A community workshop wants a robot head massager for its open evenings. It hangs above a seated visitor from an upright board and moves an ordinary wire head scratcher over the scalp. Visitors already like the scratcher in a friend's hand. The workshop wants the same plunging, circling, twisting and tilting strokes without the friend.

Only one machine is needed, and its members will build and repair it. It works indoors. The sitter must be able to stop it by hand. It must also stop if the hand control is disconnected, and must not restart by itself. No mains supply may run to the unit overhead. Members load new stroke patterns from a laptop. The scratcher comes off without tools for washing between visitors.

The board is upright timber, 300 mm wide and 45 mm thick, behind the chair. The scratcher has a handle 9.5 mm in diameter and 85 mm long; its fingers spread 150 mm and reach 163 mm below the handle.

| Need | Target or limit |
|---|---|
| Quantity | 1 a year |
| Bought parts and materials | €600 |
| Vertical travel | at least 40 mm |
| Sideways travel | at least 25 mm from centre, every direction |
| Twist | at least 20° each way |
| Tilt to left and right | at least 10° each way |
| Time for one vertical stroke | at most 1 s |
| Working load at the fingers' root | 0.3 kg |
| Upward knock on the handle | 60 N without damage |
| Downward pull on the overhead unit's front edge | 100 N without damage |
| Running time per charge | 1 h at 10 W average |
| Mass on the board | at most 1.5 kg |
| Scratcher to board | no contact in any stroke |

---

**What the strokes ask of the machine**

The scratcher must rise, shift both ways, twist and tilt. The working load is small: 0.3 kg, plus about 0.15 kg of moving parts, is 4.4 N. The accidental loads are larger. A visitor who stands up pushes 60 N into the handle, and someone who grabs the frame pulls 100 N far from the board.

**Six cranks above, nothing electrical below**

A three-arm delta robot is the obvious light choice, but its platform only translates. Twist and tilt would need more motors on the platform, with moving leads near hair. A serial arm also carries motors toward the head.

I choose a rotary Stewart platform: six fixed servos turn six cranks, and six rods carry one ring. It gives all six freedoms and leaves the ring without cables. Six linear actuators would do the same, but each needs a screw, a guide and position feedback. A hobby bus servo has its motor, gears, sensor and controller in one case, which suits the €600 aim.

The servos hang in three pairs, with shafts 74 mm apart in each pair. Neighbouring pairs clear each other by 1.5 mm at the rear tabs, which keeps the unit compact.

**Crank and rod length**

The cranks turn from 45° above level to 65° below. With 30 mm between shaft and ball, the ring travels 29 mm up and 21 mm down from its middle height. A 20 mm crank over the same angles gives about 20 × (sin 45° + sin 65°) = 32 mm, which is too little.

The rods have 163 mm between ball centres. At rest, each lower ball stands 38 mm inward of its crank's ball plane. A 25 mm shift makes that 63 mm. A 100 mm rod would then lean asin(63/100) = 39°, beyond the 37° swing of the ball links. The 163 mm rod leans 23°.

The controller works from the ring's pose, not from free crank angles. It refuses any pose that asks more than 35° of a link or brings a rod's axis within 2.6 mm of its raised crank's flank.

**Torque, and the push it allows**

If one crank carried the whole 4.4 N, it would need about 4.4 × 0.03 = 0.13 N·m. The servo is rated at 0.3 N·m lasting and 1.5 N·m at stall. I set its limit to 0.6 N·m, or 20 N across the crank at the ball.

Near the bottom of the stroke the rod's lever about the shaft falls to 16 mm, so the same torque puts 0.6/0.016 = 38 N into a rod. The rods are 2.7 mm stainless wire. Their buckling load is π² × 193,000 × 2.61/163² = 187 N.

Six such rods could push with over 200 N at the bottom, so the torque limit alone does not protect a head. The wire fingers must remain the soft element, and the unit must be mounted high enough that the handle's end cannot reach the crown. A sitter who straightens up or rises can still meet it, and the handle is clamped fast. Nobody may sit under the robot until the handle can give way to a head through the whole 50 mm stroke, and the push that remains, measured on the dummy head, is safe for a scalp. Slackening the pinch screw is not enough: only 22 mm of handle is free below the sleeve, 28 mm short of the stroke. Still to be worked out are that room, with the fingers kept off the board, and a hold that carries the 0.3 kg and the twist but yields to a head. The model doesn't have this change yet: it still shows the handle clamped fast.

The servo's output runs in a plastic bush, with no outer support for the crank. The ball stands 14 mm in front of the servo's tabs, so 38 N puts 0.53 N·m of tipping moment on that bush. How long the bush lasts isn't shown, so its play must be followed through the dummy-head trials. Each servo is removable alone.

**Two rings, so the scratcher can be washed**

The rods end on a platform ring, 142 mm outside and 122 mm inside. A second ring with three spokes and a hub holds the scratcher. Six binder clips hold the two together and come off by hand. An upward knock presses the rings together, so the clips carry only the weight of the scratcher and its ring, and the drag.

The handle sits in a slit sleeve pinched by one M3 screw. An O-ring on the handle above the hub catches it if the screw is left slack. The lower ring also has three hanging lugs and sits turned by 7°.

**Printed plastic, except for the long arm**

For one machine, moulds cannot pay. The plate, saddles, cranks, rings and housings are printed in PETG, with brass inserts where M3 and M4 screws thread into them. Each shape has a flat face to print on, and window tops are bevelled or short enough to bridge.

The wall bracket carries a standing load over a visitor, where a plastic arm would creep. It is one 2 mm sheet of 5052 aluminium, laser cut and bent four times. The 100 N pull acts 293 mm from the board, so the moment is 29.3 N·m. With 75 mm from the upper screws to the pressure near the ears' foot, each upper screw takes 29.3/(2 × 0.075) = 195 N. The ears bend most: 195 × 11 mm over an assumed 30 mm of width gives about 107 MPa, against a yield near 190 MPa.

The conical spacers that let the links lean are turned brass. The battery pad is cut from EPDM sheet.

**Power and the sitter's switch**

A 3S, 1.3 Ah lithium-polymer pack holds 14.4 Wh. Six stalled servos draw 6 × 1.5 = 9 A, under the 10 A main fuse. A board on top of an Arduino Mega carries the fuses, the servo data line and a latching power switch.

The hand control has a latching stop switch and a start button. An open switch, a parted cord or a voltage below 10.2 V drops servo power until start is pressed again. The servos have no brakes. With power off, the ring may sink to about 25 mm below middle height, where the cranks hang straight down. There a rod's lever about the shaft is under 2 mm, so a head can hardly push the ring back up through the gears. The 65° limit is only set in the servos. Stops that hold slack cranks there aren't in the model yet, and the push that then lifts the ring must be measured before anyone sits.

Three bus leads pass through one slot in the case floor, each to a pair of servos. P-clips hold the hand cord to the case, bracket and board. The USB lead serves for loading patterns and trials on a dummy head; it is pulled out before anyone sits.

**Building and repairing it**

The servos receive their saddles and cranks on the bench, then go up under the plate. The case is screwed down before the boards cover its screws. Boards, plugs and lid follow, then the rods, platform ring and scratcher. The bracket joins the case and the board before the battery is strapped on.

Saddle screws are reached from below, between the servo's side tabs. The battery is unplugged and charged off the robot.

**Check against the brief**

- Quantity, 1 a year: met; no piece needs a dedicated mould or die.
- €600: not costed; all bought parts and materials must be priced before release. Hobby servos, printed pieces, binder clips and a scratcher bought whole serve it.
- Vertical travel: met, 50 mm.
- Sideways travel: met, 32 mm all round; the cranks stay between about 4° above and 38° below level.
- Twist: met, 22° each way.
- Tilt: met, 12° left and right.
- Stroke time: to be tested under load. The full 50 mm stroke turns the cranks 110°, or 0.31 s at the unloaded 354°/s.
- 0.3 kg: met for weight, by the torque above; sideways drag is to be tested.
- 60 N knock: missed until the handle can give way, and then to be tested. Shared evenly, it is 20 N a spoke and about 16 MPa in the spokes; the handle's hold, firm in the strokes but yielding to a head, is not yet proven.
- 100 N pull: to be tested. The bracket has margin, but the front plate inserts see about 80 N each.
- Running time: 14.4/10 = 1.4 h on paper; to be tested, because the cut-off leaves some charge unused.
- Mass: estimated at 1.02 kg; to be weighed.
- Board contact: the finger tips should stay within 210 mm of the axis, with the board at 220 mm; to be tested on the dummy head.
- Stop and no self-restart: provided by the latching circuit; to be tested, including with the cord pulled out.
- No mains overhead: met by the battery.
- Patterns from a laptop: met by the USB port.
- Scratcher off without tools: met by the six clips; it comes off together with its ring.

The tightest mechanical spot is at the lower links, which pass less than 1 mm from the lugs at extreme lean. Print errors there must be checked by hand before power is applied.

design.py (build123d, millimetres) builds the pieces and their assembly, and ends with product, the parts list, where each made piece names the folder of its shop programs. Its other words: bodies: what moves as one, the first standing still; joins: how the copies of a body hold; joints: a tree, each at 0 in the pose drawn; flexible: thin and springy; loops: pins that close a linkage; cables: drawn only; order: each copy with the way it comes from, and how far; show: about six seconds of the product at work; stands: false if it is held, hung or bolted down; mounted: what a wall, door or bench holds; in_place: wound, tied or threaded where it sits; yearly: how many are made in a year; spec: the ratings, loads, sizes and flows of such a product; drives: what moves each axis; tools: tool points with their payload. Part 1 of 2:

FILE: design.py
"""Stewart platform head massager: six bus servos hang from a bracket on an upright board and move a wire scratcher over the scalp."""

import math

from build123d import *


# Linkage. Three pairs of servos; a leg is (turn of its pair, side within the pair).
PAIRS = (0, 120, 240)
LEGS = [(turn, side) for turn in PAIRS for side in (1, -1)]
SHAFT_Z = 450  # height of the crank shafts above the bench
SERVO_PITCH = 74
SERVO_FACE = 63.5  # from the middle to the servos' front tabs; the rear tabs of neighbours stand 1.5 apart
CRANK_R = 30
CRANK_DROP = 18  # degrees below level
CRANK_UP, CRANK_DOWN = 45, 65  # from level, set in the servos: a stroke of 50; ten degrees higher a rod would meet its crank's hub
LINK_SWING, LINK_LEAN = 37, 35  # how far a ball link can lean, and the most that the controller asks of it
ROD_CLEAR = 2.6  # the least that the controller leaves between a rod's axis and the flank of its raised crank
ROD_CENTRES = 163
BALL_PITCH = 22  # between the two balls of a lug
BALL_RISE = 6.5  # above the platform ring

# Screws and their holes
M2_CLEAR, M3_CLEAR, M4_CLEAR, WALL_CLEAR = 2.3, 3.4, 4.8, 5.5
M3_SINK = 6.8
INSERT_D, INSERT_L = 4, 4
BIG_INSERT_D, BIG_INSERT_L = 5, 6
INSERT_HOLE = 5.8
DOWEL_D, DOWEL_L, DOWEL_SUNK, DOWEL_HOLE = 3, 6, 4, 3.3  # a slip fit, shut in between plate and case
LEAD_IN = 0.4

# Dynamixel AX-12A: shaft along z, front tabs at z = 0, mounting end toward +y
SERVO_W, SERVO_TABS_W, SERVO_D = 24.6, 32, 32
SERVO_NOSE, SERVO_TAIL = 11.5, 38.5
SERVO_RAIL_Y = (2.5, 34.5)
SERVO_SIDE_HOLES = [(x, 6.5 + 8 * k) for x in (-13.5, 13.5) for k in range(4)]
SERVO_END_X, SERVO_END_Y = 8, 36
SERVO_TAB_T = 1.8
SERVO_PAD_W, SERVO_PAD_FRONT, SERVO_PAD_BACK = 18, 2, 3
SERVO_SEAMS = (-10, -24)
SERVO_SOCKET_X, SERVO_SOCKET_Y = 3.2, 18
HORN_D, HORN_H, HORN_PCD, HORN_PILOT, HORN_SHAFT = 22, 4, 16, 5, 8
LAMP_Y, LAMP_SIZE, LAMP_SUNK = -7, (3, 4), 2
NOSE_SCREWS, NOSE_SCREW_D, NOSE_SCREW_H = [(-9.8, -6.8), (9.8, -6.8)], 3, 1.2
LABEL_Y, LABEL_SIZE = 22.5, (11, 18)
BUS_PLUG = (9.9, 3.9, 8)  # Molex 5264, three poles at 2.5
BUS_PLUG_SUNK = 6
PLUG_GRIP = 0.04

# Servo plate and saddles
PLATE_LONG, PLATE_SHORT, PLATE_T = 67, 78, 7  # from the middle to the long and the short sides
SADDLE_W, SADDLE_T, SADDLE_CORNER = 23, 5, 3
SADDLE_SUNK, SEAT_PLAY = 1, 0.2
SADDLE_LIP_T, SADDLE_LIP_H, SADDLE_HEAD_SUNK, SADDLE_PLAY = 3, 5.5, 1, 0.2
SADDLE_L = SERVO_D + SADDLE_PLAY + 2 * SADDLE_LIP_T
SADDLE_EAR_X, SADDLE_EAR_W, SADDLE_SCREW_SUNK = 16.5, 11, 1  # screwed on from below, so that any servo comes off alone
SADDLE_MID = SERVO_FACE - SERVO_D / 2
PLATE_Z = SHAFT_Z + SERVO_TAIL + SADDLE_T - SADDLE_SUNK
CASE_SCREWS = [(s * x, y) for s in (-1, 1) for x, y in ((24, -24), (12, 36))]
DOWELS = [(0, -20), (0, 40)]
LEAD_SLOT_AT, LEAD_SLOT, LEAD_PITCH = (5, 51), (16, 7), 3.5  # it leaves 6 of wall to the nearest insert
LEAD_ASIDE = 6  # above the shield the leads stand so far to the right of the slot, clear of the battery socket

# Crank, ball links and rods
CRANK_T, CRANK_HUB_D, CRANK_TIP_D, CRANK_EDGE = 3, 23, 10, 0.8
CRANK_FLANK = math.degrees(math.acos((CRANK_HUB_D - CRANK_TIP_D) / 2 / CRANK_R))  # where a flank leaves hub and tip
CRANK_HEAD_SUNK = 1.4
CRANK_BOSS_D, CRANK_BOSS_H = 8, INSERT_L - CRANK_T  # round the insert of the ball's bolt
BALL_D, BALL_W, BALL_NECK = 8, 8, 4.2
EYE_D, EYE_T, SHANK_D, LINK_L, LINK_BORE_L = 11, 2.8, 5, 16, 9
SPACER_D, SPACER_TIP_D, SPACER_L, SPACER_LAND, SPACER_BORE = 7, 4.6, 2, 0.8, 3.1
ROD_D, ROD_THREAD_D, ROD_THREAD_L, ROD_ENGAGED = 2.7, 3, 9, 8
ROD_L = ROD_CENTRES - 2 * (LINK_L - ROD_ENGAGED)
BALL_OFFSET = SPACER_L + BALL_W / 2

# Platform ring, scratcher mount and clips
RING_D, RING_BORE, RING_T = 142, 122, 3
LUG_W, LUG_T, LUG_OUT, LUG_H, MOUNT_LUG_H = 34, 5.5, 71.5, 12, 11
LUG_HOLE = 4.5
LUG_RELIEF, LUG_SEAT_D = 3.5, 8  # above its bolts a lug's inner face falls back at 45 degrees from each spacer's seat, so that the links have their whole swing
LUG_IN = LUG_OUT - LUG_T
MOUNT_TWIST = 7
HUB_D = 58
SPOKE_W, SPOKE_ROOT = 26, 6
HUB_SWELL, SWELL_D = 1.6, 36  # the hub thickens toward the sleeve
SLEEVE_D, SLEEVE_L, SLEEVE_PLAY = 13, 12, 0.1
GRIP_W, GRIP_OUT, GRIP_SLIT, GRIP_Y, GRIP_DROP = 11, 14, 1.2, 9.3, 7  # the pinch clamp's two ears behind the sleeve
GRIP_ROOT, GRIP_HEAD_SUNK, GRIP_NUT_SUNK = 3, 1, 3
KEEPER_BORE, KEEPER_CORD = 9, 2  # an O-ring on the handle, above the hub
CLIP_ANGLES = (-23, 29)  # from each lug of the platform ring
CLIP_W, CLIP_DEEP, CLIP_T, CLIP_WIRE, CLIP_REACH = 15, 8, 0.3, 0.8, 8

# Scratcher: a wire head massager, bought whole
HANDLE_D, HANDLE_L, HANDLE_EDGE = 9.5, 78, 0.3
HANDLE_BORE, HANDLE_BORE_L, CAP_SPIGOT_L = 7, 70, 5
HANDLE_DROP = 34  # from the mount's underside to the handle's end
CAP_H, CAP_LAND, CAP_TIP_D = 7, 3, 1.5
FINGERS = 7  # of each length
WIRE_D, WIRE_HOLE, WIRE_SUNK, WIRE_OUT, WIRE_KINK_R = 0.9, 0.94, 6, 0.3, 4.5
LONG_FINGER = dict(root=1.8, splay=44, straight=4, radius=245, sweep=39, tip=6)
SHORT_FINGER = dict(root=3.2, splay=45, straight=4, radius=156, sweep=45, tip=5)
BEAD_D, BEAD_L, BEAD_SUNK = 3.2, 4.6, 3

# Controller case
CASE_Z = PLATE_Z + PLATE_T
CASE_W, CASE_FRONT, CASE_BACK, CASE_H = 64, -PLATE_SHORT, 58, 50
CASE_WALL, CASE_FLOOR, LID_T, LID_LIP = 2.4, 3, 3, 2
CASE_L, CASE_MID = CASE_BACK - CASE_FRONT, (CASE_BACK + CASE_FRONT) / 2
WINDOWS, WINDOW_Z = [(-18, -5), (-2, 12), (14.5, 24)], (2, 19.5)
LID_SCREW_IN, POST_D = 4.2, 7
LID_SCREWS = [(s * (CASE_W / 2 - LID_SCREW_IN), y) for s in (-1, 1) for y in (CASE_FRONT + LID_SCREW_IN, CASE_BACK - LID_SCREW_IN)]
BLOCK_W, BLOCK_L = 10, 11
RIB_Y, RIB_W, RIB_H = (-20, 52), 12, 6  # two ribs on each side take the bracket's cheeks
VENTS, VENT_PITCH, VENT_W, VENT_Y, VENT_Z = 8, 7, 3, sum(RIB_Y) / 2, 32
CORD_D, CORD_HOLE, CORD_Y, CORD_Z = 4, 4.6, -54, 44  # the hand control's cord, and its notch in the left wall
RELIEF_ARM, RELIEF_W, RELIEF_T = 7, 8, 0.8  # the cord's P-clips; the first is on the left front rib

# Hand control on the cord's far end: stop switch and start button
HAND_L, HAND_W, HAND_H, HAND_CORNER, HAND_EDGE = 80, 32, 26, 6, 1.5
HAND_SCREWS = [(s * (HAND_L / 2 - 5), 0) for s in (-1, 1)]
HAND_CLIP_AT = (-24, 1, 8)
SWITCH_X, SWITCH_BODY, SWITCH_PLAY = 17, (19, 12.7), 0.2
BUTTON_X, BUTTON_D, BUTTON_L = -7, 12, 11

# Arduino Mega 2560 and its shield; x and y as in the case
MEGA_W, MEGA_L, MEGA_FRONT, MEGA_Z, BOARD_T = 53.3, 101.6, -69, 6, 1.6
MEGA_HOLES = [(MEGA_W / 2 - v, MEGA_FRONT + u) for u, v in ((15.24, 50.8), (66.04, 7.62), (66.04, 35.56), (96.52, 2.54))]
MEGA_POST_D, MEGA_PILOT = 6, 1.9
USB_X, USB_BODY, USB_OUT = -11.4, (12, 16, 10.9), 6.3  # USB type B
# The USB lead's plugs, types B and A: the nose as far as it goes in, the length that stays bare, and the grip
USB_B = dict(nose=(8.4, 7.8, 8.9), bare=3, grip=(11.5, 10.5, 25))
USB_A = dict(nose=(12, 4.5, 8.9), bare=3, grip=(16, 8, 25))
USB_BOOT = (7, 10)
PIN_PITCH, PIN_W, SOCKET_H, HEADER_H = 2.54, 0.64, 8.5, 2.5
HEADERS = [(MEGA_W / 2 - v, MEGA_FRONT + u) for u, v in ((27.94, 2.54), (50.8, 2.54), (45.72, 50.8), (68.58, 50.8))]  # first pins: power, analogue, digital, serial
SHIELD_FRONT, SHIELD_BACK, SHIELD_CORNER = -46, 46, 2
SHIELD_Z = MEGA_Z + BOARD_T + SOCKET_H + HEADER_H
SHIELD_HOLES, SHIELD_HOLE_D = [(-22.5, 40), (22.5, 40)], 3.2
XT60_AT, XT60_PITCH, XT60_BODY, XT60_MOUTH = (-5, 37), 7.2, (15.6, 8.2), 16.4
STOP_AT, STOP_PITCH, STOP_PLUG = (-14.5, -3), 2.5, (4.1, 10.7, 7.7)  # JST XH, four poles
BUS_AT, BUS_PITCH = [(8, 26), (14.5, 26), (21, 26)], 2.5

# Wall bracket and battery, in the case's coordinates
WALL_Y = 220  # the board's face; with the cranks anywhere in their ranges the finger tips stay short of 210
BRACKET_T, BRACKET_R, BRACKET_CORNER = 2, 2, 4
BRACKET_W = CASE_W + 2 * RIB_H  # between the cheeks
CHEEK_FRONT, CHEEK_NOSE_H, CHEEK_H, CHEEK_LOW = -28, 20, 48, 6
CHEEK_WINDOWS, CHEEK_RIM = [(-10, 42), (62, 112), (122, 172)], 8  # they lighten the cheeks, and uncover the case's vents
TRAY_SLOPE, TRAY_SPAN = 15, (8, 125)  # it rises from the servo plate's rear edge toward the board
TRAY_WINDOW, TRAY_WINDOW_MID = (56, 30), 31  # it lightens the tray ahead of the battery
EAR_OUT, EAR_LOW, EAR_H, EAR_EDGE = 60, 18, 90, 10
EAR_ROOT = WALL_Y - BRACKET_T - BRACKET_R
BRACKET_SCREWS = [(RIB_Y[0], 11), (RIB_Y[1], 11), (RIB_Y[1], 37)]
WALL_SCREWS = [(s * (EAR_OUT - EAR_EDGE), z) for s in (-1, 1) for z in (EAR_LOW + EAR_EDGE, EAR_LOW + EAR_H - EAR_EDGE)]
EAR_CLIP_AT, EAR_CLIP_TURN = (EAR_EDGE - EAR_OUT, 48), 18  # the screw of the cord's P-clip on the left ear; the cord leaves it so far from plumb
BATTERY, BATTERY_MID = (24, 34, 72), 84  # it lies in the tray, behind the sitter's head
PAD, PAD_T, PAD_CORNER = (32, 68), 2, 2
STRAP_W, STRAP_T, STRAP_SLOT = 16, 1.2, (3.5, 18)
STRAP_SLOTS = [(s * (BATTERY[1] + STRAP_SLOT[0]) / 2, BATTERY_MID) for s in (-1, 1)]

# Two more P-clips hold the cord down the board's left edge; it is free only below the lowest finger tip, which comes down to 55
WALL_CLIP_X, WALL_CLIP_Z = -133, (270, 40)

UP = (Align.CENTER, Align.CENTER, Align.MIN)
DOWN = (Align.CENTER, Align.CENTER, Align.MAX)


def sin(degrees):
    return math.sin(math.radians(degrees))


def cos(degrees):
    return math.cos(math.radians(degrees))


# ---------------------------------------------------------------- made pieces


def saddle_places():
    return [Rot(0, 0, turn) * Pos(side * SERVO_PITCH / 2, SADDLE_MID) for turn, side in LEGS]


def make_servo_plate():
    with BuildPart() as plate:
        with BuildSketch() as outline:
            RegularPolygon(PLATE_LONG, 3, major_radius=False, rotation=-90)
            RegularPolygon(PLATE_SHORT, 3, major_radius=False, rotation=90, mode=Mode.INTERSECT)
            fillet(outline.vertices(), 2)
        extrude(amount=PLATE_T)
        chamfer(plate.edges().group_by(Axis.Z)[-1], LEAD_IN)
        # shallow seats, open toward the edge, set the saddles square
        with BuildSketch():
            with Locations(*saddle_places()):
                SlotOverall(2 * (SADDLE_EAR_X + SEAT_PLAY) + SADDLE_EAR_W, SADDLE_EAR_W + 2 * SEAT_PLAY)
                with Locations((0, SADDLE_CORNER)):
                    RectangleRounded(SADDLE_W + 2 * SEAT_PLAY, SADDLE_L + 2 * (SEAT_PLAY + SADDLE_CORNER), SADDLE_CORNER + SEAT_PLAY)
        extrude(amount=SADDLE_SUNK, mode=Mode.SUBTRACT)
        with Locations(*[place * Pos(s * SADDLE_EAR_X, 0, SADDLE_SUNK) for place in saddle_places() for s in (-1, 1)]):
            Cylinder(INSERT_D / 2, INSERT_L + 1, align=UP, mode=Mode.SUBTRACT)
        with Locations(*[(x, y, PLATE_T) for x, y in CASE_SCREWS]):
            Cylinder(INSERT_D / 2, INSERT_HOLE, align=DOWN, mode=Mode.SUBTRACT)
        with Locations(*[(x, y, PLATE_T) for x, y in DOWELS]):
            Cylinder(DOWEL_HOLE / 2, DOWEL_SUNK, align=DOWN, mode=Mode.SUBTRACT)
            Cone(DOWEL_HOLE / 2, DOWEL_HOLE / 2 + LEAD_IN, LEAD_IN, align=DOWN, mode=Mode.SUBTRACT)
        with BuildSketch():
            with Locations(LEAD_SLOT_AT):
                SlotOverall(*LEAD_SLOT)
        extrude(amount=PLATE_T, mode=Mode.SUBTRACT)
    return plate.part


def make_servo_saddle():
    """Two lips take the servo's end tabs; two ears lie between its side tabs."""
    gap, foot, hole_z = SERVO_D + SADDLE_PLAY, -SADDLE_T - SADDLE_LIP_H, -SADDLE_T - SERVO_TAIL + SERVO_END_Y
    with BuildPart() as saddle:
        with BuildSketch():
            RectangleRounded(SADDLE_W, SADDLE_L, SADDLE_CORNER)
            SlotOverall(2 * SADDLE_EAR_X + SADDLE_EAR_W, SADDLE_EAR_W)
        extrude(amount=foot)
        chamfer(saddle.edges().group_by(Axis.Z)[-1], LEAD_IN)
        with BuildSketch(Plane.YZ):
            jaw = [(gap / 2 + LEAD_IN, foot), (gap / 2, foot + LEAD_IN), (gap / 2, -SADDLE_T)]
            Polygon(*jaw, *[(-y, z) for y, z in reversed(jaw)], align=None)
        extrude(amount=SADDLE_L, both=True, mode=Mode.SUBTRACT)
        with BuildSketch(Plane.XZ):
            with Locations((-SERVO_END_X, hole_z), (SERVO_END_X, hole_z)):
                Circle(M2_CLEAR / 2)
        extrude(amount=SADDLE_L, both=True, mode=Mode.SUBTRACT)
        # recesses for the screws' heads, open downward
        for s in (-1, 1):
            with BuildSketch(Plane.XZ.offset(s * SADDLE_L / 2)):
                with Locations((-SERVO_END_X, hole_z - 2), (SERVO_END_X, hole_z - 2)):
                    SlotCenterToCenter(4, 4.4, rotation=90)
            extrude(amount=-s * SADDLE_HEAD_SUNK, mode=Mode.SUBTRACT)
        with Locations(*[Pos(s * SADDLE_EAR_X, 0, SADDLE_SCREW_SUNK - SADDLE_T) * Rot(180, 0, 0) for s in (-1, 1)]):
            CounterSinkHole(M3_CLEAR / 2, M3_SINK / 2, counter_sink_angle=90)
    return saddle.part


def make_crank():
    with BuildPart() as crank:
        with BuildSketch():
            with BuildLine():
                root = CenterArc((0, 0), CRANK_HUB_D / 2, CRANK_FLANK, 360 - 2 * CRANK_FLANK)
                end = CenterArc((CRANK_R, 0), CRANK_TIP_D / 2, -CRANK_FLANK, 2 * CRANK_FLANK)
                Line(root @ 1, end @ 0)
                Line(end @ 1, root @ 0)
            make_face()
        extrude(amount=CRANK_T)
        chamfer(crank.edges().group_by(Axis.Z)[-1], CRANK_EDGE)
        with Locations((0, 0, CRANK_T)):
            Hole(HORN_PILOT / 2 + 0.1)
            with PolarLocations(HORN_PCD / 2, 4):
                CounterBoreHole(M2_CLEAR / 2, 2.15, CRANK_HEAD_SUNK)
        with Locations((CRANK_R, 0, CRANK_T)):
            Cylinder(CRANK_BOSS_D / 2, CRANK_BOSS_H, align=UP)
            Hole(INSERT_D / 2)
        Cone(HORN_PILOT / 2 + 0.1 + LEAD_IN, HORN_PILOT / 2 + 0.1, LEAD_IN, align=UP, mode=Mode.SUBTRACT)
    return crank.part


def make_rod():
    """Stainless wire with an M3 thread rolled on each end."""
    with BuildPart() as rod:
        Cylinder(ROD_D / 2, ROD_L, align=UP)
        with Locations((0, 0, 0), (0, 0, ROD_L - ROD_THREAD_L)):
            Cylinder(ROD_THREAD_D / 2, ROD_THREAD_L, align=UP)
        ends = rod.edges().filter_by(GeomType.CIRCLE).group_by(Axis.Z)
        chamfer(ends[0] + ends[-1], 0.3)
    return rod.part


def make_ball_spacer():
    """The cone leaves the link's eye room to lean"""
    with BuildPart() as spacer:
        with BuildSketch(Plane.XZ):
            Polygon((SPACER_BORE / 2, 0), (SPACER_D / 2, 0), (SPACER_D / 2, SPACER_LAND), (SPACER_TIP_D / 2, SPACER_L), (SPACER_BORE / 2, SPACER_L), align=None)
        revolve(axis=Axis.Z)
    return spacer.part


def lug_places():
    """On the inner face of a lug, z toward the ring's middle: one place for each leg."""
    return [Rot(0, 0, turn - 60 * side) * Pos(-side * BALL_PITCH / 2, LUG_IN, RING_T + BALL_RISE) * Rot(90, 0, 0) for turn, side in LEGS]


def lug_relief():
    """The room for a link's shank above its bolt; it leaves a conical boss round the insert"""
    with BuildPart() as room:
        Box(BALL_PITCH, LUG_H, LUG_RELIEF, align=(Align.CENTER, Align.MIN, Align.MAX))
        Cone(LUG_SEAT_D / 2 + LUG_RELIEF, LUG_SEAT_D / 2, LUG_RELIEF, align=DOWN, mode=Mode.SUBTRACT)
    return room.part


def make_platform_ring():
    with BuildPart() as ring:
        with BuildSketch():
            Circle(RING_D / 2)
            Circle(RING_BORE / 2, mode=Mode.SUBTRACT)
        extrude(amount=RING_T)
        with BuildSketch():
            with PolarLocations(LUG_OUT - LUG_T / 2, 3, start_angle=-90):
                RectangleRounded(LUG_T, LUG_W, 0.6)
        extrude(amount=RING_T + LUG_H)
        with Locations(*lug_places()):
            add(lug_relief(), mode=Mode.SUBTRACT)
            Cylinder(INSERT_D / 2, LUG_HOLE, align=DOWN, mode=Mode.SUBTRACT)
    return ring.part


def grip_place():
    """In the slit of the mount's sleeve, z along the pinch screw."""
    return Pos(0, GRIP_Y, -RING_T - GRIP_DROP) * Rot(0, 90, 0)


def make_scratcher_mount():
    """Its flat top lies under the platform ring."""
    with BuildPart() as mount:
        with BuildSketch() as wheel:
            Circle(RING_D / 2)
            with BuildSketch(mode=Mode.SUBTRACT) as windows:
                Circle(RING_BORE / 2)
                Circle(HUB_D / 2, mode=Mode.SUBTRACT)
                with PolarLocations(RING_D / 4, 3, start_angle=-90):
                    Rectangle(RING_D / 2, SPOKE_W, mode=Mode.SUBTRACT)
                fillet(windows.vertices().filter_by(lambda v: abs(v.Y) > 1), SPOKE_ROOT)
        extrude(amount=-RING_T)
        with BuildSketch():
            with PolarLocations(LUG_OUT - LUG_T / 2, 3, start_angle=-90):
                RectangleRounded(LUG_T, LUG_W, 0.6)
        extrude(amount=-(RING_T + MOUNT_LUG_H))
        with Locations((0, 0, -RING_T)):
            Cone(SWELL_D / 2, HUB_D / 2 - 1, HUB_SWELL, align=DOWN)
        # the sleeve is a pinch clamp: a window in the hub frees its two ears
        with BuildSketch():
            with Locations((0, GRIP_ROOT)):
                RectangleRounded(GRIP_W + 2 * GRIP_SLIT, GRIP_OUT - GRIP_ROOT + GRIP_SLIT, 1, align=(Align.CENTER, Align.MIN))
        extrude(amount=-(RING_T + HUB_SWELL), mode=Mode.SUBTRACT)
        with BuildSketch():
            Circle(SLEEVE_D / 2)
            with Locations((0, GRIP_ROOT)):
                RectangleRounded(GRIP_W, GRIP_OUT - GRIP_ROOT, 0.4, align=(Align.CENTER, Align.MIN))
            Rectangle(GRIP_SLIT, 2 * GRIP_OUT, align=(Align.CENTER, Align.MIN), mode=Mode.SUBTRACT)
        extrude(amount=-(RING_T + SLEEVE_L))
        bore = (HANDLE_D + SLEEVE_PLAY) / 2
        Hole(bore)
        with Locations((0, 0, -RING_T - SLEEVE_L)):
            Cone(bore + LEAD_IN, bore, LEAD_IN, align=UP, mode=Mode.SUBTRACT)
        with Locations(grip_place()):
            Cylinder(M3_CLEAR / 2, GRIP_W, mode=Mode.SUBTRACT)
            with Locations((0, 0, GRIP_W / 2)):
                Cylinder(3.1, GRIP_HEAD_SUNK, align=DOWN, mode=Mode.SUBTRACT)
        with BuildSketch(Plane(grip_place()).offset(-GRIP_W / 2)):
            RegularPolygon(2.85, 6, major_radius=False)
        extrude(amount=GRIP_NUT_SUNK, mode=Mode.SUBTRACT)
    return mount.part


def bracket_screw_places():
    """On the case's ribs, z outward."""
    return [Pos(s * BRACKET_W / 2, y, z) * Rot(0, 90 * s, 0) for s in (-1, 1) for y, z in BRACKET_SCREWS]


def relief_place():
    """On the case's left front rib, above the bracket's cheek: z outward and x toward the clip's loop."""
    return Pos(-BRACKET_W / 2, RIB_Y[0], CORD_Z - RELIEF_ARM) * Rot(0, -90, 0)


def make_controller_case():
    with BuildPart() as case:
        with BuildSketch():
            with Locations((0, CASE_MID)):
                RectangleRounded(CASE_W, CASE_L, 2)
            with Locations(*[(0, y) for y in RIB_Y]):
                RectangleRounded(BRACKET_W, RIB_W, 1)
        extrude(amount=CASE_H)
        # the room, with a lid post in each front corner and a block in each rear one
        with BuildSketch(Plane.XY.offset(CASE_FLOOR)):
            with Locations((0, CASE_MID)):
                Rectangle(CASE_W - 2 * CASE_WALL, CASE_L - 2 * CASE_WALL)
            for s in (-1, 1):
                with Locations((s * CASE_W / 2, CASE_FRONT)):
                    RectangleRounded(15.4, 15.4, 3, mode=Mode.SUBTRACT)
                with Locations((s * CASE_W / 2, CASE_BACK)):
                    RectangleRounded(2 * BLOCK_W, 2 * BLOCK_L, 2, mode=Mode.SUBTRACT)
        extrude(amount=CASE_H, mode=Mode.SUBTRACT)
        with Locations(*MEGA_HOLES):
            Cylinder(MEGA_POST_D / 2, MEGA_Z, align=UP)
            with Locations((0, 0, MEGA_Z)):
                Cylinder(MEGA_PILOT / 2, MEGA_Z, align=DOWN, mode=Mode.SUBTRACT)
        with Locations(*SHIELD_HOLES):
            Cylinder(POST_D / 2 + 0.5, SHIELD_Z, align=UP)
        with Locations(*[(x, y, SHIELD_Z) for x, y in SHIELD_HOLES], *[(x, y, CASE_H) for x, y in LID_SCREWS], relief_place()):
            Cylinder(INSERT_D / 2, INSERT_HOLE, align=DOWN, mode=Mode.SUBTRACT)
        with Locations(*bracket_screw_places()):
            Cylinder(BIG_INSERT_D / 2, BIG_INSERT_L + 1, align=DOWN, mode=Mode.SUBTRACT)
        # floor: screws and the way of the bus leads
        with Locations(*[(x, y, CASE_FLOOR) for x, y in CASE_SCREWS]):
            Cone(M3_CLEAR / 2, M3_SINK / 2, (M3_SINK - M3_CLEAR) / 2, align=DOWN, mode=Mode.SUBTRACT)
        with BuildSketch():
            with Locations(*CASE_SCREWS):
                Circle(M3_CLEAR / 2)
            with Locations(LEAD_SLOT_AT):
                SlotOverall(*LEAD_SLOT)
        extrude(amount=CASE_FLOOR, mode=Mode.SUBTRACT)
        # a round and a long pocket shut the dowels in
        with Locations(*DOWELS):
            Cylinder(4, CASE_FLOOR + 1, align=UP)
        with BuildSketch():
            with Locations(DOWELS[0]):
                Circle(DOWEL_HOLE / 2)
            with Locations(DOWELS[1]):
                SlotOverall(DOWEL_D + 1.5, DOWEL_HOLE, rotation=90)
        extrude(amount=DOWEL_L - DOWEL_SUNK + 0.4, mode=Mode.SUBTRACT)
        # front: USB, air and power jack windows
        with BuildSketch(Plane.XZ.offset(-CASE_FRONT)) as front:
            for left, right in WINDOWS:
                with Locations(((left + right) / 2, sum(WINDOW_Z) / 2)):
                    Rectangle(right - left, WINDOW_Z[1] - WINDOW_Z[0])
            chamfer(front.vertices().group_by(Axis.Y)[-1], 2.2)
        extrude(amount=-CASE_WALL, mode=Mode.SUBTRACT)
        # left: a notch for the hand control's cord
        with BuildSketch(Plane.YZ.offset(-CASE_W / 2)):
            with Locations((CORD_Y, CASE_H)):
                SlotCenterToCenter(2 * (CASE_H - CORD_Z), CORD_HOLE, rotation=90)
        extrude(amount=CASE_WALL, mode=Mode.SUBTRACT)
        # back: the battery plug's window, gabled so that it prints without support
        with BuildSketch(Plane.XZ.offset(-CASE_BACK)) as back:
            with Locations((XT60_AT[0], SHIELD_Z)):
                Rectangle(XT60_BODY[0] + 3, XT60_BODY[1] + 8, align=(Align.CENTER, Align.MIN))
            chamfer(back.vertices().group_by(Axis.Y)[-1], 5)
        extrude(amount=CASE_WALL, mode=Mode.SUBTRACT)
        with BuildSketch(Plane.YZ):
            with Locations((VENT_Y, VENT_Z)):
                with GridLocations(VENT_PITCH, 0, VENTS, 1):
                    SlotOverall(16, VENT_W, rotation=90)
        extrude(amount=CASE_W, both=True, mode=Mode.SUBTRACT)
    return case.part


def make_case_lid():
    with BuildPart() as lid:
        with BuildSketch():
            with Locations((0, CASE_MID)):
                RectangleRounded(CASE_W, CASE_L, 2)
        extrude(amount=LID_T)
        chamfer(lid.edges().group_by(Axis.Z)[-1], LEAD_IN)
        # four lips set it between the walls, and a tongue closes the cord's notch
        inside = CASE_WALL + 0.2 + LID_LIP / 2
        with BuildSketch():
            with Locations((0, CASE_MID)):
                with GridLocations(CASE_W - 2 * inside, 0, 2, 1):
                    Rectangle(LID_LIP, CASE_L - 2 * BLOCK_L - 4)
                with GridLocations(0, CASE_L - 2 * inside, 1, 2):
                    Rectangle(CASE_W - 2 * BLOCK_W - 4, LID_LIP)
            with Locations((-CASE_W / 2, CORD_Y)):
                Rectangle(inside, CORD_HOLE - 0.4, align=(Align.MIN, Align.CENTER))
        extrude(amount=-LID_LIP)
        chamfer(lid.edges().group_by(Axis.Z)[0], LEAD_IN)
        with Locations(*[(x, y, LID_T) for x, y in LID_SCREWS]):
            CounterSinkHole(M3_CLEAR / 2, M3_SINK / 2, counter_sink_angle=90)
        with BuildSketch():
            with Locations((0, CASE_MID)):
                with GridLocations(0, VENT_PITCH, 1, VENTS):
                    SlotOverall(36, VENT_W)
        extrude(amount=LID_T, mode=Mode.SUBTRACT)
    return lid.part


def hand_clip_place():
    """On the boss in the hand control's shell, z downward and x toward the clip's loop."""
    return Pos(*HAND_CLIP_AT) * Rot(180, 0, -90)


def make_hand_shell():
    """Open below, with the stop switch and the start button in its top"""
    with BuildPart() as shell:
        with BuildSketch():
            RectangleRounded(HAND_L, HAND_W, HAND_CORNER)
        extrude(amount=HAND_H)
        chamfer(shell.edges().group_by(Axis.Z)[-1], HAND_EDGE)
        with BuildSketch():
            RectangleRounded(HAND_L - 2 * CASE_WALL, HAND_W - 2 * CASE_WALL, HAND_CORNER - CASE_WALL)
            with Locations(*HAND_SCREWS):
                Circle(INSERT_D, mode=Mode.SUBTRACT)
        extrude(amount=HAND_H - CASE_WALL, mode=Mode.SUBTRACT)
        with Locations(hand_clip_place()):
            Cylinder(INSERT_D + 0.5, HAND_H - HAND_CLIP_AT[2], align=DOWN)
        with Locations(hand_clip_place(), *[Pos(x, y) * Rot(180, 0, 0) for x, y in HAND_SCREWS]):
            Cylinder(INSERT_D / 2, INSERT_HOLE, align=DOWN, mode=Mode.SUBTRACT)
        with Locations(hand_clip_place() * Pos(RELIEF_ARM, 0, CORD_D / 2 + RELIEF_T) * Rot(90, 0, 0)):
            Cylinder(CORD_HOLE / 2, HAND_L / 2, align=UP, mode=Mode.SUBTRACT)
        with BuildSketch(Plane.XY.offset(HAND_H)):
            with Locations((SWITCH_X, 0)):
                Rectangle(SWITCH_BODY[0] + SWITCH_PLAY, SWITCH_BODY[1] + SWITCH_PLAY)
            with Locations((BUTTON_X, 0)):
                Circle((BUTTON_D + SWITCH_PLAY) / 2)
        extrude(amount=-CASE_WALL, mode=Mode.SUBTRACT)
    return shell.part


def make_hand_cover():
    """Two lips set it between the shell's walls"""
    with BuildPart() as cover:
        with BuildSketch():
            RectangleRounded(HAND_L, HAND_W, HAND_CORNER)
        extrude(amount=LID_T)
        chamfer(cover.edges().group_by(Axis.Z)[0], HAND_EDGE)
        with BuildSketch(Plane.XY.offset(LID_T)):
            with GridLocations(0, HAND_W - 2 * (CASE_WALL + 0.2) - LID_LIP, 1, 2):
                Rectangle(HAND_L - 2 * HAND_CORNER, LID_LIP)
        extrude(amount=LID_LIP)
        chamfer(cover.edges().group_by(Axis.Z)[-1], LEAD_IN)
        with Locations(*[Pos(x, y) * Rot(180, 0, 0) for x, y in HAND_SCREWS]):
            CounterSinkHole(M3_CLEAR / 2, M3_SINK / 2, counter_sink_angle=90)
    return cover.part


def tray_place():
    """On the underside of the bracket's tray, y up its slope."""
    return Pos(0, PLATE_LONG, 0) * Rot(TRAY_SLOPE, 0, 0) * Pos(0, 0, -CHEEK_LOW)


def cheek_outline():
    """(y, z, corner radius) of a cheek of the bracket, from the tray's bend forward, up, and back to the ear and that bend."""
    def over_tray(along, above, radius=0):
        point = (tray_place() * Pos(0, along, above)).position
        return point.Y, point.Z, radius

    low, (front, back) = BRACKET_T + BRACKET_R, TRAY_SPAN
    return [over_tray(front, low), over_tray(front, CHEEK_LOW), (PLATE_LONG, 0, 0), (CHEEK_FRONT, 0, BRACKET_CORNER), (CHEEK_FRONT, CHEEK_NOSE_H, BRACKET_CORNER),
            (RIB_Y[1] - RIB_W / 2, CHEEK_H, BRACKET_CORNER), over_tray(back, CHEEK_H, BRACKET_CORNER), (EAR_ROOT - EAR_EDGE, EAR_LOW + EAR_H, BRACKET_CORNER),
            (EAR_ROOT, EAR_LOW + EAR_H, 0), (EAR_ROOT, EAR_LOW, 0), (EAR_ROOT - EAR_EDGE, EAR_LOW, BRACKET_CORNER),
            over_tray(back + CHEEK_LOW, CHEEK_LOW, BRACKET_CORNER), over_tray(back, CHEEK_LOW), over_tray(back, low)]


def cheek_windows():
    """(y, z) of the corners of each window: it leaves a rim along the cheek's lower and upper edges."""
    nose, knee, tail = cheek_outline()[4:7]

    def lower(y):
        return y, max(0, y - PLATE_LONG) * math.tan(math.radians(TRAY_SLOPE)) + CHEEK_RIM

    def upper(y):
        end = nose if y < knee[0] else tail
        return y, knee[1] + (y - knee[0]) * (end[1] - knee[1]) / (end[0] - knee[0]) - CHEEK_RIM

    return [[lower(front), lower(back), upper(back), upper(front)] for front, back in CHEEK_WINDOWS]


def make_wall_bracket():
    """One sheet: a tray for the battery, two cheeks that stand on the servo plate and take the case, and two tall ears on the board"""
    outer, span = BRACKET_R + BRACKET_T, TRAY_SPAN[1] - TRAY_SPAN[0]
    half, ear = BRACKET_W / 2 - BRACKET_R, BRACKET_W / 2 + outer
    with BuildPart() as bracket:
        with BuildSketch(Plane(tray_place() * Pos(0, TRAY_SPAN[1]) * Rot(90, 0, 0))):
            with Locations((half, outer)):
                Circle(outer)
                Circle(BRACKET_R, mode=Mode.SUBTRACT)
                Rectangle(outer, outer, align=(Align.MIN, Align.MAX), mode=Mode.INTERSECT)
            Rectangle(half, BRACKET_T, align=Align.MIN)
        extrude(amount=span)
        with BuildSketch(Plane(tray_place())):
            with Locations(*STRAP_SLOTS):
                SlotOverall(STRAP_SLOT[1] + STRAP_SLOT[0], STRAP_SLOT[0], rotation=90)
            with Locations((0, TRAY_WINDOW_MID)):
                RectangleRounded(*TRAY_WINDOW, BRACKET_CORNER)
        extrude(amount=BRACKET_T, mode=Mode.SUBTRACT)
        with BuildSketch(Plane.YZ.offset(BRACKET_W / 2)) as cheek:
            Polygon(*[(y, z) for y, z, _ in reversed(cheek_outline())], align=None)
            fillet([cheek.vertices().sort_by_distance((y, z, 0))[0] for y, z, radius in cheek_outline() if radius], BRACKET_CORNER)
            with Locations(*BRACKET_SCREWS):
                Circle(M4_CLEAR / 2, mode=Mode.SUBTRACT)
        extrude(amount=BRACKET_T)
        with BuildSketch(Plane.YZ.offset(BRACKET_W / 2)) as windows:
            for corners in cheek_windows():
                Polygon(*corners, align=None)
            fillet(windows.vertices(), BRACKET_CORNER)
        extrude(amount=BRACKET_T, mode=Mode.SUBTRACT)
        with BuildSketch(Plane.XY.offset(EAR_LOW)):
            with Locations((ear, EAR_ROOT)):
                Circle(outer)
                Circle(BRACKET_R, mode=Mode.SUBTRACT)
                Rectangle(outer, outer, align=(Align.MAX, Align.MIN), mode=Mode.INTERSECT)
        extrude(amount=EAR_H)
        with BuildSketch(Plane.XZ.offset(-WALL_Y)) as flange:
            with Locations((ear, EAR_LOW)):
                Rectangle(EAR_OUT - ear, EAR_H, align=Align.MIN)
            fillet(flange.vertices().group_by(Axis.X)[-1], BRACKET_CORNER)
            with Locations(*WALL_SCREWS):
                Circle(WALL_CLEAR / 2, mode=Mode.SUBTRACT)
        extrude(amount=BRACKET_T)
        mirror(about=Plane.YZ)
        with BuildSketch(Plane.XZ.offset(-WALL_Y)):
            with Locations(EAR_CLIP_AT):
                Circle(M3_CLEAR / 2)
        extrude(amount=BRACKET_T, mode=Mode.SUBTRACT)
    return bracket.part


def make_battery_pad():
    """Keeps the soft pack off the bracket, and from slipping"""
    with BuildPart() as pad:
        with BuildSketch():
            RectangleRounded(*PAD, PAD_CORNER)
        extrude(amount=PAD_T)
    return pad.part


def make_shield():
    """The bare board, with the holes of its screws, headers and sockets."""
    with BuildPart() as board:
        with BuildSketch():
            with Locations((0, (SHIELD_FRONT + SHIELD_BACK) / 2)):
                RectangleRounded(MEGA_W, SHIELD_BACK - SHIELD_FRONT, SHIELD_CORNER)
            with Locations(*SHIELD_HOLES):
                Circle(SHIELD_HOLE_D / 2, mode=Mode.SUBTRACT)
            with Locations(*[(x, y + PIN_PITCH * k) for x, y in HEADERS for k in range(8)]):
                Circle(0.5, mode=Mode.SUBTRACT)
            with Locations(XT60_AT), GridLocations(XT60_PITCH, 0, 2, 1):
                Circle(1.35, mode=Mode.SUBTRACT)
            with Locations(STOP_AT), GridLocations(0, STOP_PITCH, 1, 4):
                Circle(0.475, mode=Mode.SUBTRACT)
            with Locations(*BUS_AT), GridLocations(0, BUS_PITCH, 1, 3):
                Circle(0.425, mode=Mode.SUBTRACT)
        extrude(amount=BOARD_T)
    return board.part


# ---------------------------------------------------------------- bought units


def make_servo_case():
    back = -SERVO_D - SERVO_PAD_BACK
    with BuildPart() as case:
        with BuildSketch() as outline:
            with Locations((0, -SERVO_NOSE)):
                Rectangle(SERVO_W, SERVO_NOSE + SERVO_TAIL, align=(Align.CENTER, Align.MIN))
            chamfer(outline.vertices().group_by(Axis.Y)[0], 3.5)
            chamfer(outline.vertices().group_by(Axis.Y)[-1], 1)
        extrude(amount=-SERVO_D)
        # seams of the three shells
        for z in SERVO_SEAMS:
            with BuildSketch(Plane.XY.offset(z)):
                add(outline.sketch)
                add(offset(outline.sketch, -0.3, kind=Kind.INTERSECTION, mode=Mode.PRIVATE), mode=Mode.SUBTRACT)
            extrude(amount=0.4, mode=Mode.SUBTRACT)
        # side tabs, front and rear
        for z in (0, 5 - SERVO_D):
            with BuildSketch(Plane.XY.offset(z)):
                with Locations((0, sum(SERVO_RAIL_Y) / 2)):
                    RectangleRounded(SERVO_TABS_W, SERVO_RAIL_Y[1] - SERVO_RAIL_Y[0], 1.5)
            extrude(amount=-5)
        # holes through the tabs, each with a slot for an M2 nut behind it
        for face in (Plane.XY, Plane((0, 0, -SERVO_D), x_dir=(-1, 0, 0), z_dir=(0, 0, -1))):
            with BuildSketch(face):
                with Locations(*SERVO_SIDE_HOLES, (-SERVO_END_X, SERVO_END_Y), (SERVO_END_X, SERVO_END_Y)):
                    Circle(1.05)
            extrude(amount=-4.6, mode=Mode.SUBTRACT)
            with BuildSketch(face.offset(-SERVO_TAB_T)):
                with Locations(*SERVO_SIDE_HOLES):
                    Rectangle(5.2, 4.1)
                with Locations((-SERVO_END_X, SERVO_END_Y), (SERVO_END_X, SERVO_END_Y)):
                    Rectangle(4.1, 5.2)
            extrude(amount=-1.7, mode=Mode.SUBTRACT)
        # raised gear cover in front, raised socket housing behind
        with BuildSketch():
            with Locations((0, LABEL_Y)):
                RectangleRounded(SERVO_PAD_W, LABEL_SIZE[1] + 2, 2)
        extrude(amount=SERVO_PAD_FRONT)
        with BuildSketch(Plane.XY.offset(-SERVO_D)):
            with Locations((0, 11)):
                RectangleRounded(SERVO_PAD_W, 43, 4)
        extrude(amount=-SERVO_PAD_BACK)
        Cylinder(HORN_SHAFT / 2 + 0.03, 8, align=DOWN, mode=Mode.SUBTRACT)
        with Locations(*NOSE_SCREWS):
            Cylinder(NOSE_SCREW_D / 2, NOSE_SCREW_H, align=DOWN, mode=Mode.SUBTRACT)
        with Locations((0, 0, back)):
            Cylinder(1.5, 6, align=UP, mode=Mode.SUBTRACT)
            Cylinder(4, 0.6, align=UP, mode=Mode.SUBTRACT)
            with Locations((0, LAMP_Y)):
                Box(*LAMP_SIZE, LAMP_SUNK, align=UP, mode=Mode.SUBTRACT)
            with Locations((-SERVO_SOCKET_X, SERVO_SOCKET_Y), (SERVO_SOCKET_X, SERVO_SOCKET_Y)):
                Box(BUS_PLUG[1], BUS_PLUG[0], BUS_PLUG_SUNK, align=UP, mode=Mode.SUBTRACT)
            with Locations((0, 15)), GridLocations(12, 27, 2, 2):
                Cylinder(1.9, 2, align=UP, mode=Mode.SUBTRACT)
    return case.part


def make_servo_horn():
    with BuildPart() as horn:
        with Locations((0, 0, HORN_H)):
            Cylinder(HORN_D / 2, HORN_H - 0.1, align=DOWN)
            Cylinder(HORN_SHAFT / 2, HORN_H + 7.9, align=DOWN)
            Cylinder(HORN_PILOT / 2, 2, align=UP)
            with PolarLocations(HORN_PCD / 2, 4):
                Hole(1)
        with Locations((0, 0, HORN_H + 2)):
            Box(3, 0.7, 1, align=DOWN, mode=Mode.SUBTRACT)
            Box(0.7, 3, 1, align=DOWN, mode=Mode.SUBTRACT)
    return horn.part


def make_nose_screw():
    """The bright head of a case screw, sunk beside the horn."""
    with BuildPart() as head:
        Cylinder(NOSE_SCREW_D / 2, NOSE_SCREW_H, align=DOWN)
        Box(1.8, 0.4, 0.6, align=DOWN, mode=Mode.SUBTRACT)
        Box(0.4, 1.8, 0.6, align=DOWN, mode=Mode.SUBTRACT)
    return head.part


def make_servo_lamp():
    with BuildPart() as lamp:
        Box(*LAMP_SIZE, 1, align=DOWN)
    return lamp.part


def make_address_label():
    with BuildPart() as label:
        with BuildSketch():
            RectangleRounded(*LABEL_SIZE, 0.8)
        extrude(amount=0.15)
    return label.part


def make_link_ball():
    with BuildPart() as ball:
        Sphere(BALL_D / 2)
        Cylinder(BALL_NECK / 2, BALL_W)
        Hole(1.52)
    return ball.part


def make_link_socket():
    """Eye about z, M3 shank along x."""
    with BuildPart() as socket:
        Cylinder(EYE_D / 2, EYE_T)
        with BuildSketch():
            Polygon((4.5, 0), (LINK_L, 0), (LINK_L, SHANK_D / 2 - 0.4), (LINK_L - 1, SHANK_D / 2), (11, SHANK_D / 2), (6.5, 1.9), (4.5, 1.3), align=None)
        revolve(axis=Axis.X)
        with BuildSketch():
            Polygon((2, -4), (8, -1.4), (8, 1.4), (2, 4), align=None)
        extrude(amount=EYE_T / 2, both=True)
        Sphere(BALL_D / 2 + 0.02, mode=Mode.SUBTRACT)
        with Locations(Pos(LINK_L, 0, 0) * Rot(0, 90, 0)):
            Cylinder(ROD_THREAD_D / 2, LINK_BORE_L, align=DOWN, mode=Mode.SUBTRACT)
    return socket.part


def make_binder_clip():
    """Its back stands at x = 0 against the rings' rim, the jaws reach toward -x."""
    with BuildPart() as clip:
        with BuildSketch(Plane.XZ):
            with Locations(((CLIP_T - CLIP_DEEP) / 2, 0)):
                Rectangle(CLIP_DEEP + CLIP_T, 2 * (RING_T + CLIP_T))
            with Locations((-CLIP_DEEP / 2, 0)):
                Rectangle(CLIP_DEEP, 2 * RING_T, mode=Mode.SUBTRACT)
        extrude(amount=CLIP_W / 2, both=True)
        # rolled lips carry the wire handles
        with Locations((-CLIP_DEEP, 0, 0)), GridLocations(0, CLIP_W - 4, 1, 2):
            with Locations(*[Pos(0, 0, s * (RING_T + CLIP_T + CLIP_WIRE / 2 + 0.02)) * Rot(90, 0, 0) for s in (-1, 1)]):
                Cylinder(CLIP_T + CLIP_WIRE / 2, 4)
                Cylinder(CLIP_WIRE / 2, 4, mode=Mode.SUBTRACT)
    return clip.part


def make_clip_handle():
    reach = CLIP_DEEP + CLIP_REACH
    with BuildPart() as handle:
        with BuildLine() as path:
            FilletPolyline((0, -6.5), (0, -2.6), (reach - 6, -1.6), (reach - 3, -3.4), (reach, -2), (reach, 2), (reach - 3, 3.4), (reach - 6, 1.6), (0, 2.6), (0, 6.5), radius=0.8)
        with BuildSketch(Plane.XZ.offset(6.5)):
            Circle(CLIP_WIRE / 2)
        sweep(path=path.line)
    return handle.part


def finger_roots():
    """Turn about the handle and shape of each finger; long and short ones alternate."""
    return [(90 + 180 * k / FINGERS, SHORT_FINGER if k % 2 else LONG_FINGER) for k in range(2 * FINGERS)]


def make_handle():
    with BuildPart() as handle:
        Cylinder(HANDLE_D / 2, HANDLE_L, align=UP)
        chamfer(handle.edges().group_by(Axis.Z)[0], HANDLE_EDGE)
        with Locations((0, 0, HANDLE_L)):
            Cylinder(HANDLE_BORE / 2, HANDLE_BORE_L, align=DOWN, mode=Mode.SUBTRACT)
        with Locations(*[Rot(0, 0, turn) * Pos(shape["root"], 0) for turn, shape in finger_roots()]):
            Cylinder(WIRE_HOLE / 2, WIRE_SUNK, align=UP, mode=Mode.SUBTRACT)
    return handle.part


def make_handle_cap():
    spigot = HANDLE_BORE / 2 - 0.05
    with BuildPart() as cap:
        with BuildSketch(Plane.XZ):
            Polygon((0, -CAP_SPIGOT_L), (spigot - LEAD_IN, -CAP_SPIGOT_L), (spigot, LEAD_IN - CAP_SPIGOT_L), (spigot, 0), (HANDLE_D / 2, 0), (HANDLE_D / 2, CAP_LAND), (CAP_TIP_D / 2, CAP_H), (0, CAP_H), align=None)
        revolve(axis=Axis.Z)
    return cap.part


def finger_path(root, splay, straight, radius, sweep, tip):
    """A finger's centre line in XZ: down out of the handle, a kink outward, then a long bow back."""
    with BuildLine(Plane.XZ) as path:
        stem = Line((root, WIRE_SUNK), (root, -WIRE_OUT))
        kink = JernArc((root, -WIRE_OUT), (0, -1), WIRE_KINK_R, splay)
        neck = PolarLine(kink @ 1, straight, splay - 90)
        bow = JernArc(neck @ 1, neck % 1, radius, -sweep)
        PolarLine(bow @ 1, tip, splay - sweep - 90)
    return path.wire()


def finger(shape):
    # set by hand, so that off the head a long bow closes 12 degrees further and a short one 7, and the beads slide on the crown
    with BuildPart() as wire:
        with BuildSketch(Plane.XY.offset(WIRE_SUNK)):
            with Locations((shape["root"], 0)):
                Circle(WIRE_D / 2)
        sweep(path=finger_path(**shape))
    return wire.part


def make_long_finger():
    return finger(LONG_FINGER)


def make_short_finger():
    return finger(SHORT_FINGER)


def make_tip_bead():
    """A drop: the wire enters its flat end at z = 0."""
    r = BEAD_D / 2
    with BuildPart() as bead:
        with BuildSketch(Plane.XZ):
            with BuildLine():
                crown = CenterArc((0, BEAD_L - r), r, 0, 90)
                TangentArc(crown @ 0, (1.15, 0), tangent=(0, -1))
                Polyline((1.15, 0), (WIRE_HOLE / 2, 0), (WIRE_HOLE / 2, BEAD_SUNK), (0, BEAD_SUNK), (0, BEAD_L))
            make_face()
        revolve(axis=Axis.Z)
    return bead.part


def make_keeper_ring():
    """Stretched onto the handle, it would catch the scratcher if the clamp were left slack"""
    with BuildPart() as ring:
        Torus((KEEPER_BORE + KEEPER_CORD) / 2, KEEPER_CORD / 2)
    return ring.part


def make_controller():
    """Arduino Mega 2560 R3."""
    with BuildPart() as mega:
        with BuildSketch():
            with Locations((0, MEGA_FRONT + MEGA_L / 2)):
                RectangleRounded(MEGA_W, MEGA_L, 1)
            with Locations(*MEGA_HOLES):
                Circle(1.6, mode=Mode.SUBTRACT)
        extrude(amount=BOARD_T)
        with Locations((0, MEGA_FRONT, BOARD_T)):
            # socket strips: power, two analogue, three digital, and the double row at the end
            for x, first, poles in ((24.11, 27.94, 8), (24.11, 50.8, 8), (24.11, 73.66, 8), (-24.15, 18.8, 10), (-24.15, 45.72, 8), (-24.15, 68.58, 8)):
                with Locations((x, first + (poles - 1) * PIN_PITCH / 2)):
                    Box(PIN_PITCH, poles * PIN_PITCH, SOCKET_H, align=UP)
            with Locations((-2.5, 95.25)):
                Box(18 * PIN_PITCH, 2 * PIN_PITCH, SOCKET_H, align=UP)
            with Locations((USB_X, USB_BODY[1] / 2 - USB_OUT)):
                Box(*USB_BODY, align=UP)
            with Locations((USB_X, -USB_OUT, USB_BODY[2] / 2)):
                Box(USB_B["nose"][0], 9, USB_B["nose"][1], align=(Align.CENTER, Align.MIN, Align.CENTER), mode=Mode.SUBTRACT)
            with Locations((19, 6)):
                Box(9, 14, 10.9, align=UP)
            with Locations(Pos(19, -1, 6.5) * Rot(-90, 0, 0)):
                Cylinder(3.15, 9, align=UP, mode=Mode.SUBTRACT)
            with Locations((0, 52)):
                Box(14, 14, 1.2, align=UP)
            with Locations((17, 18), (10, 18)):
                Cylinder(3.15, 5.5, align=UP)
        with Locations(*[(x, y + PIN_PITCH * k, BOARD_T + SOCKET_H) for x, y in HEADERS for k in range(8)]):
            Box(PIN_W - PLUG_GRIP, PIN_W - PLUG_GRIP, 6.5, align=DOWN, mode=Mode.SUBTRACT)
    return mega.part


def make_pin_header():
    """Eight pins along y; the strip lies under the shield."""
    with BuildPart() as header:
        with Locations((0, 3.5 * PIN_PITCH)):
            Box(PIN_PITCH, 8 * PIN_PITCH, HEADER_H, align=DOWN)
            with Locations((0, 0, 3)), GridLocations(0, PIN_PITCH, 1, 8):
                Box(PIN_W, PIN_W, 11.5, align=DOWN)
    return header.part


def make_battery_socket():
    """XT60PW-M: pins at the origin, mouth toward +y."""
    with BuildPart() as socket:
        with Locations((0, XT60_MOUTH, XT60_BODY[1] / 2)):
            Box(XT60_BODY[0], XT60_MOUTH + 1.9, XT60_BODY[1], align=(Align.CENTER, Align.MAX, Align.CENTER))
        with BuildSketch(Plane.XZ.offset(-XT60_MOUTH)) as mouth:
            with Locations((0, XT60_BODY[1] / 2)):
                Rectangle(XT60_BODY[0] - 2, XT60_BODY[1] - 2)
            chamfer(mouth.vertices().group_by(Axis.X)[0], 2)
        extrude(amount=7, mode=Mode.SUBTRACT)
        with GridLocations(XT60_PITCH, 0, 2, 1):
            Cylinder(1.25, 3, align=DOWN)
    return socket.part

def make_battery_plug():
    """XT60H-F with its sheath: nose toward -y, keyed by two cut corners."""
    with BuildPart() as plug:
        with BuildSketch(Plane.XZ) as nose:
            Rectangle(XT60_BODY[0] - 2 + PLUG_GRIP, XT60_BODY[1] - 2 + PLUG_GRIP)
            chamfer(nose.vertices().group_by(Axis.X)[0], 2)
        extrude(amount=6.8)
        with BuildSketch(Plane.XZ) as grip:
            Rectangle(*XT60_BODY)
            chamfer(grip.vertices().group_by(Axis.X)[0], 2.4)
        extrude(amount=-15)
    return plug.part


def make_stop_socket():
    """JST B4B-XH-A, its four pins along y."""
    with BuildPart() as socket:
        with Locations((-0.5, 0)):
            Box(STOP_PLUG[0] + 1.7, STOP_PLUG[1] + 1.7, 7, align=UP)
            with Locations((0, 0, 2)):
                Box(*STOP_PLUG, align=UP, mode=Mode.SUBTRACT)
        with GridLocations(0, STOP_PITCH, 1, 4):
            Cylinder(0.35, 3.2, align=DOWN)
    return socket.part


def make_stop_plug():
    with BuildPart() as plug:
        with BuildSketch() as section:
            with Locations((-0.5, 0)):
                Rectangle(STOP_PLUG[0] + PLUG_GRIP, STOP_PLUG[1] + PLUG_GRIP)
            chamfer(section.vertices().group_by(Axis.X)[0], 0.8)
        extrude(amount=STOP_PLUG[2])
        chamfer(plug.edges().group_by(Axis.Z)[0], 0.3)
    return plug.part


def make_bus_socket():
    """Molex 5267-03A, its three pins along y."""
    with BuildPart() as socket:
        Box(BUS_PLUG[1] + 1.2, BUS_PLUG[0] + 1.2, BUS_PLUG_SUNK + 0.8, align=UP)
        with Locations((0, 0, 0.8)):
            Box(BUS_PLUG[1], BUS_PLUG[0], BUS_PLUG_SUNK, align=UP, mode=Mode.SUBTRACT)
        with GridLocations(0, BUS_PITCH, 1, 3):
            Cylinder(0.35, 3.2, align=DOWN)
    return socket.part


def make_bus_plug():
    """Its nose at z = 0; two cut corners key it."""
    with BuildPart() as plug:
        with BuildSketch() as section:
            Rectangle(BUS_PLUG[1] + PLUG_GRIP, BUS_PLUG[0] + PLUG_GRIP)
            chamfer(section.vertices().group_by(Axis.X)[0], 0.8)
        extrude(amount=BUS_PLUG[2])
        chamfer(plug.edges().group_by(Axis.Z)[0], 0.3)
    return plug.part


def moulded_plug(nose, bare, grip, key=0):
    """z = 0 at the socket's mouth, the lead leaves toward +z; key: two cut corners of the nose."""
    with BuildPart() as plug:
        with BuildSketch(Plane.XY.offset(-nose[2])) as section:
            Rectangle(nose[0] + PLUG_GRIP, nose[1] + PLUG_GRIP)
            if key:
                chamfer(section.vertices().group_by(Axis.Y)[-1], key)
        extrude(amount=nose[2] + bare)
        chamfer(plug.edges().group_by(Axis.Z)[0], 0.3)
        with BuildSketch(Plane.XY.offset(bare)):
            RectangleRounded(*grip[:2], 2)
        extrude(amount=grip[2])
        with Locations((0, 0, bare + grip[2])):
            Cone(USB_BOOT[0] / 2, USB_BOOT[0] / 2 - 1, USB_BOOT[1], align=UP)
    return plug.part


def make_usb_plug():
    return moulded_plug(**USB_B, key=1.3)


def make_computer_plug():
    return moulded_plug(**USB_A)


def make_stop_switch():
    with BuildPart() as switch:
        Box(*SWITCH_BODY, 11, align=DOWN)
        Box(21, 15, 2, align=UP)
        with BuildSketch(Plane.XZ):
            Polygon((-8.3, 2), (8.3, 2), (8.3, 5.1), (0, 3.4), (-8.3, 3.1), align=None)
        extrude(amount=5, both=True)
        with Locations((0, 0, -11)), GridLocations(7, 0, 2, 1):
            Box(0.8, 4.8, 6.1, align=DOWN)
    return switch.part


def make_start_button():
    """Two barbs catch behind the panel."""
    with BuildPart() as button:
        Cylinder(BUTTON_D / 2, BUTTON_L, align=DOWN)
        with BuildSketch(Plane.YZ):
            barb = [(BUTTON_D / 2 + 0.45, -CASE_WALL), (BUTTON_D / 2 - 0.2, -CASE_WALL - 4)]
            Polygon(*barb, *[(-y, z) for y, z in reversed(barb)], align=None)
        extrude(amount=1, both=True)
        Cylinder(BUTTON_D / 2 + 1, 2, align=UP)
        Cylinder(BUTTON_D / 2 - 1.5, 5, align=UP)
        fillet(button.edges().group_by(Axis.Z)[-1], 1)
        with Locations((0, 0, -BUTTON_L)), GridLocations(5, 0, 2, 1):
            Box(0.5, 2.8, 5, align=DOWN)
    return button.part


def make_battery():
    with BuildPart() as pack:
        with BuildSketch():
            RectangleRounded(*BATTERY[:2], 3)
        extrude(amount=BATTERY[2])
        fillet(pack.edges().filter_by(Plane.XY), 2.5)
    return pack.part


def make_battery_strap():
    """Round the battery, and the pad and tray under it."""
    beside = PAD_T + BRACKET_T
    with BuildPart() as strap:
        with BuildSketch() as band:
            with Locations((beside / 2, 0)):
                Rectangle(BATTERY[0] + beside + 2 * STRAP_T, BATTERY[1] + 2 * STRAP_T)
            fillet(band.vertices().group_by(Axis.X)[0], 3 + STRAP_T)
            fillet(band.vertices().group_by(Axis.X)[-1], STRAP_T)
            with BuildSketch(mode=Mode.SUBTRACT) as room:
                with Locations((beside / 2, 0)):
                    Rectangle(BATTERY[0] + beside, BATTERY[1])
                fillet(room.vertices().group_by(Axis.X)[0], 3)
        extrude(amount=STRAP_W / 2, both=True)
    return strap.part


def make_cable_clamp():
    """Nylon P-clip, closed: its two tabs lie on each other."""
    with BuildPart() as clamp:
        with BuildSketch(Plane.XZ):
            with Locations((RELIEF_ARM, 0)):
                Rectangle(RELIEF_ARM + RELIEF_W / 2, 2 * RELIEF_T, align=(Align.MAX, Align.MIN))
            with Locations((RELIEF_ARM, CORD_D / 2 + RELIEF_T)):
                Circle(CORD_D / 2 + RELIEF_T)
                Circle(CORD_D / 2, mode=Mode.SUBTRACT)
        extrude(amount=RELIEF_W / 2, both=True)
        Hole(M3_CLEAR / 2)
    return clamp.part


# ---------------------------------------------------------------- standard parts


def screw(d, length, head, key, socket_depth):
    """head: (radius, height) from the bearing face upward; key: across flats of a hexagon socket, or 0 for a cross recess."""
    top = head[-1][1]
    with BuildPart() as part:
        with BuildSketch(Plane.XZ):
            Polygon((0, -length), (0.38 * d, -length), (d / 2, 0.12 * d - length), (d / 2, min(head[0][1], 0)), *head, (0, top), align=None)
        revolve(axis=Axis.Z)
        with BuildSketch(Plane.XY.offset(top)):
            if key:
                RegularPolygon(key / 2, 6, major_radius=False)
            else:
                Rectangle(d, d / 4)
                Rectangle(d / 4, d)
        extrude(amount=-socket_depth, mode=Mode.SUBTRACT)
    return part.part


def pan_screw(d, length, head_d, head_h):
    return screw(d, length, [(head_d / 2, 0), (head_d / 2, 0.45 * head_h), (0.3 * head_d, head_h)], 0, 0.55 * head_h)


def button_screw(d, length, key):
    return screw(d, length, [(0.95 * d, 0), (0.95 * d, 0.08 * d), (0.86 * d, 0.22 * d), (0.66 * d, 0.42 * d), (0.42 * d, 0.55 * d)], key, 0.35 * d)


def nut(d, flats, height, collar=0):
    with BuildPart() as part:
        with BuildSketch():
            RegularPolygon(flats / 2, 6, major_radius=False)
        extrude(amount=height)
        if collar:
            with Locations((0, 0, height)):
                Cone(0.47 * flats, 0.4 * flats, collar, align=UP)
        Hole(d / 2)
    return part.part


def insert(d, outside, length):
    with BuildPart() as part:
        Cylinder(outside / 2, length, align=DOWN)
        Hole(d / 2)
    return part.part


def make_dowel():
    with BuildPart() as pin:
        Cylinder(DOWEL_D / 2, DOWEL_L, align=UP)
        chamfer(pin.edges().filter_by(GeomType.CIRCLE), 0.3)
    return pin.part


# ---------------------------------------------------------------- places and kinematics

FLIP = Rot(180, 0, 0)
CASE = Pos(0, 0, CASE_Z)
SHIELD_TOP = CASE * Pos(0, 0, SHIELD_Z + BOARD_T)
SADDLES = [Pos(0, 0, PLATE_Z + SADDLE_SUNK) * place for place in saddle_places()]
SERVOS = [Rot(0, 0, turn) * Location(Plane((side * SERVO_PITCH / 2, SERVO_FACE, SHAFT_Z), x_dir=(-1, 0, 0), z_dir=(0, 1, 0))) for turn, side in LEGS]
HORNS = [servo * Rot(0, 0, 90 - side * (90 + CRANK_DROP)) for servo, (_, side) in zip(SERVOS, LEGS)]
PINS = [horn * Pos(CRANK_R, 0, HORN_H + CRANK_T + CRANK_BOSS_H) for horn in HORNS]
UPPER_BALLS = [pin * Pos(0, 0, BALL_OFFSET) for pin in PINS]

# The rods' length sets the height of the rings' joint face.
REACH = UPPER_BALLS[0].position - (lug_places()[0] * Pos(0, 0, BALL_OFFSET)).position
RING_Z = REACH.Z - math.sqrt(ROD_CENTRES**2 - REACH.X**2 - REACH.Y**2)
RING = Pos(0, 0, RING_Z)
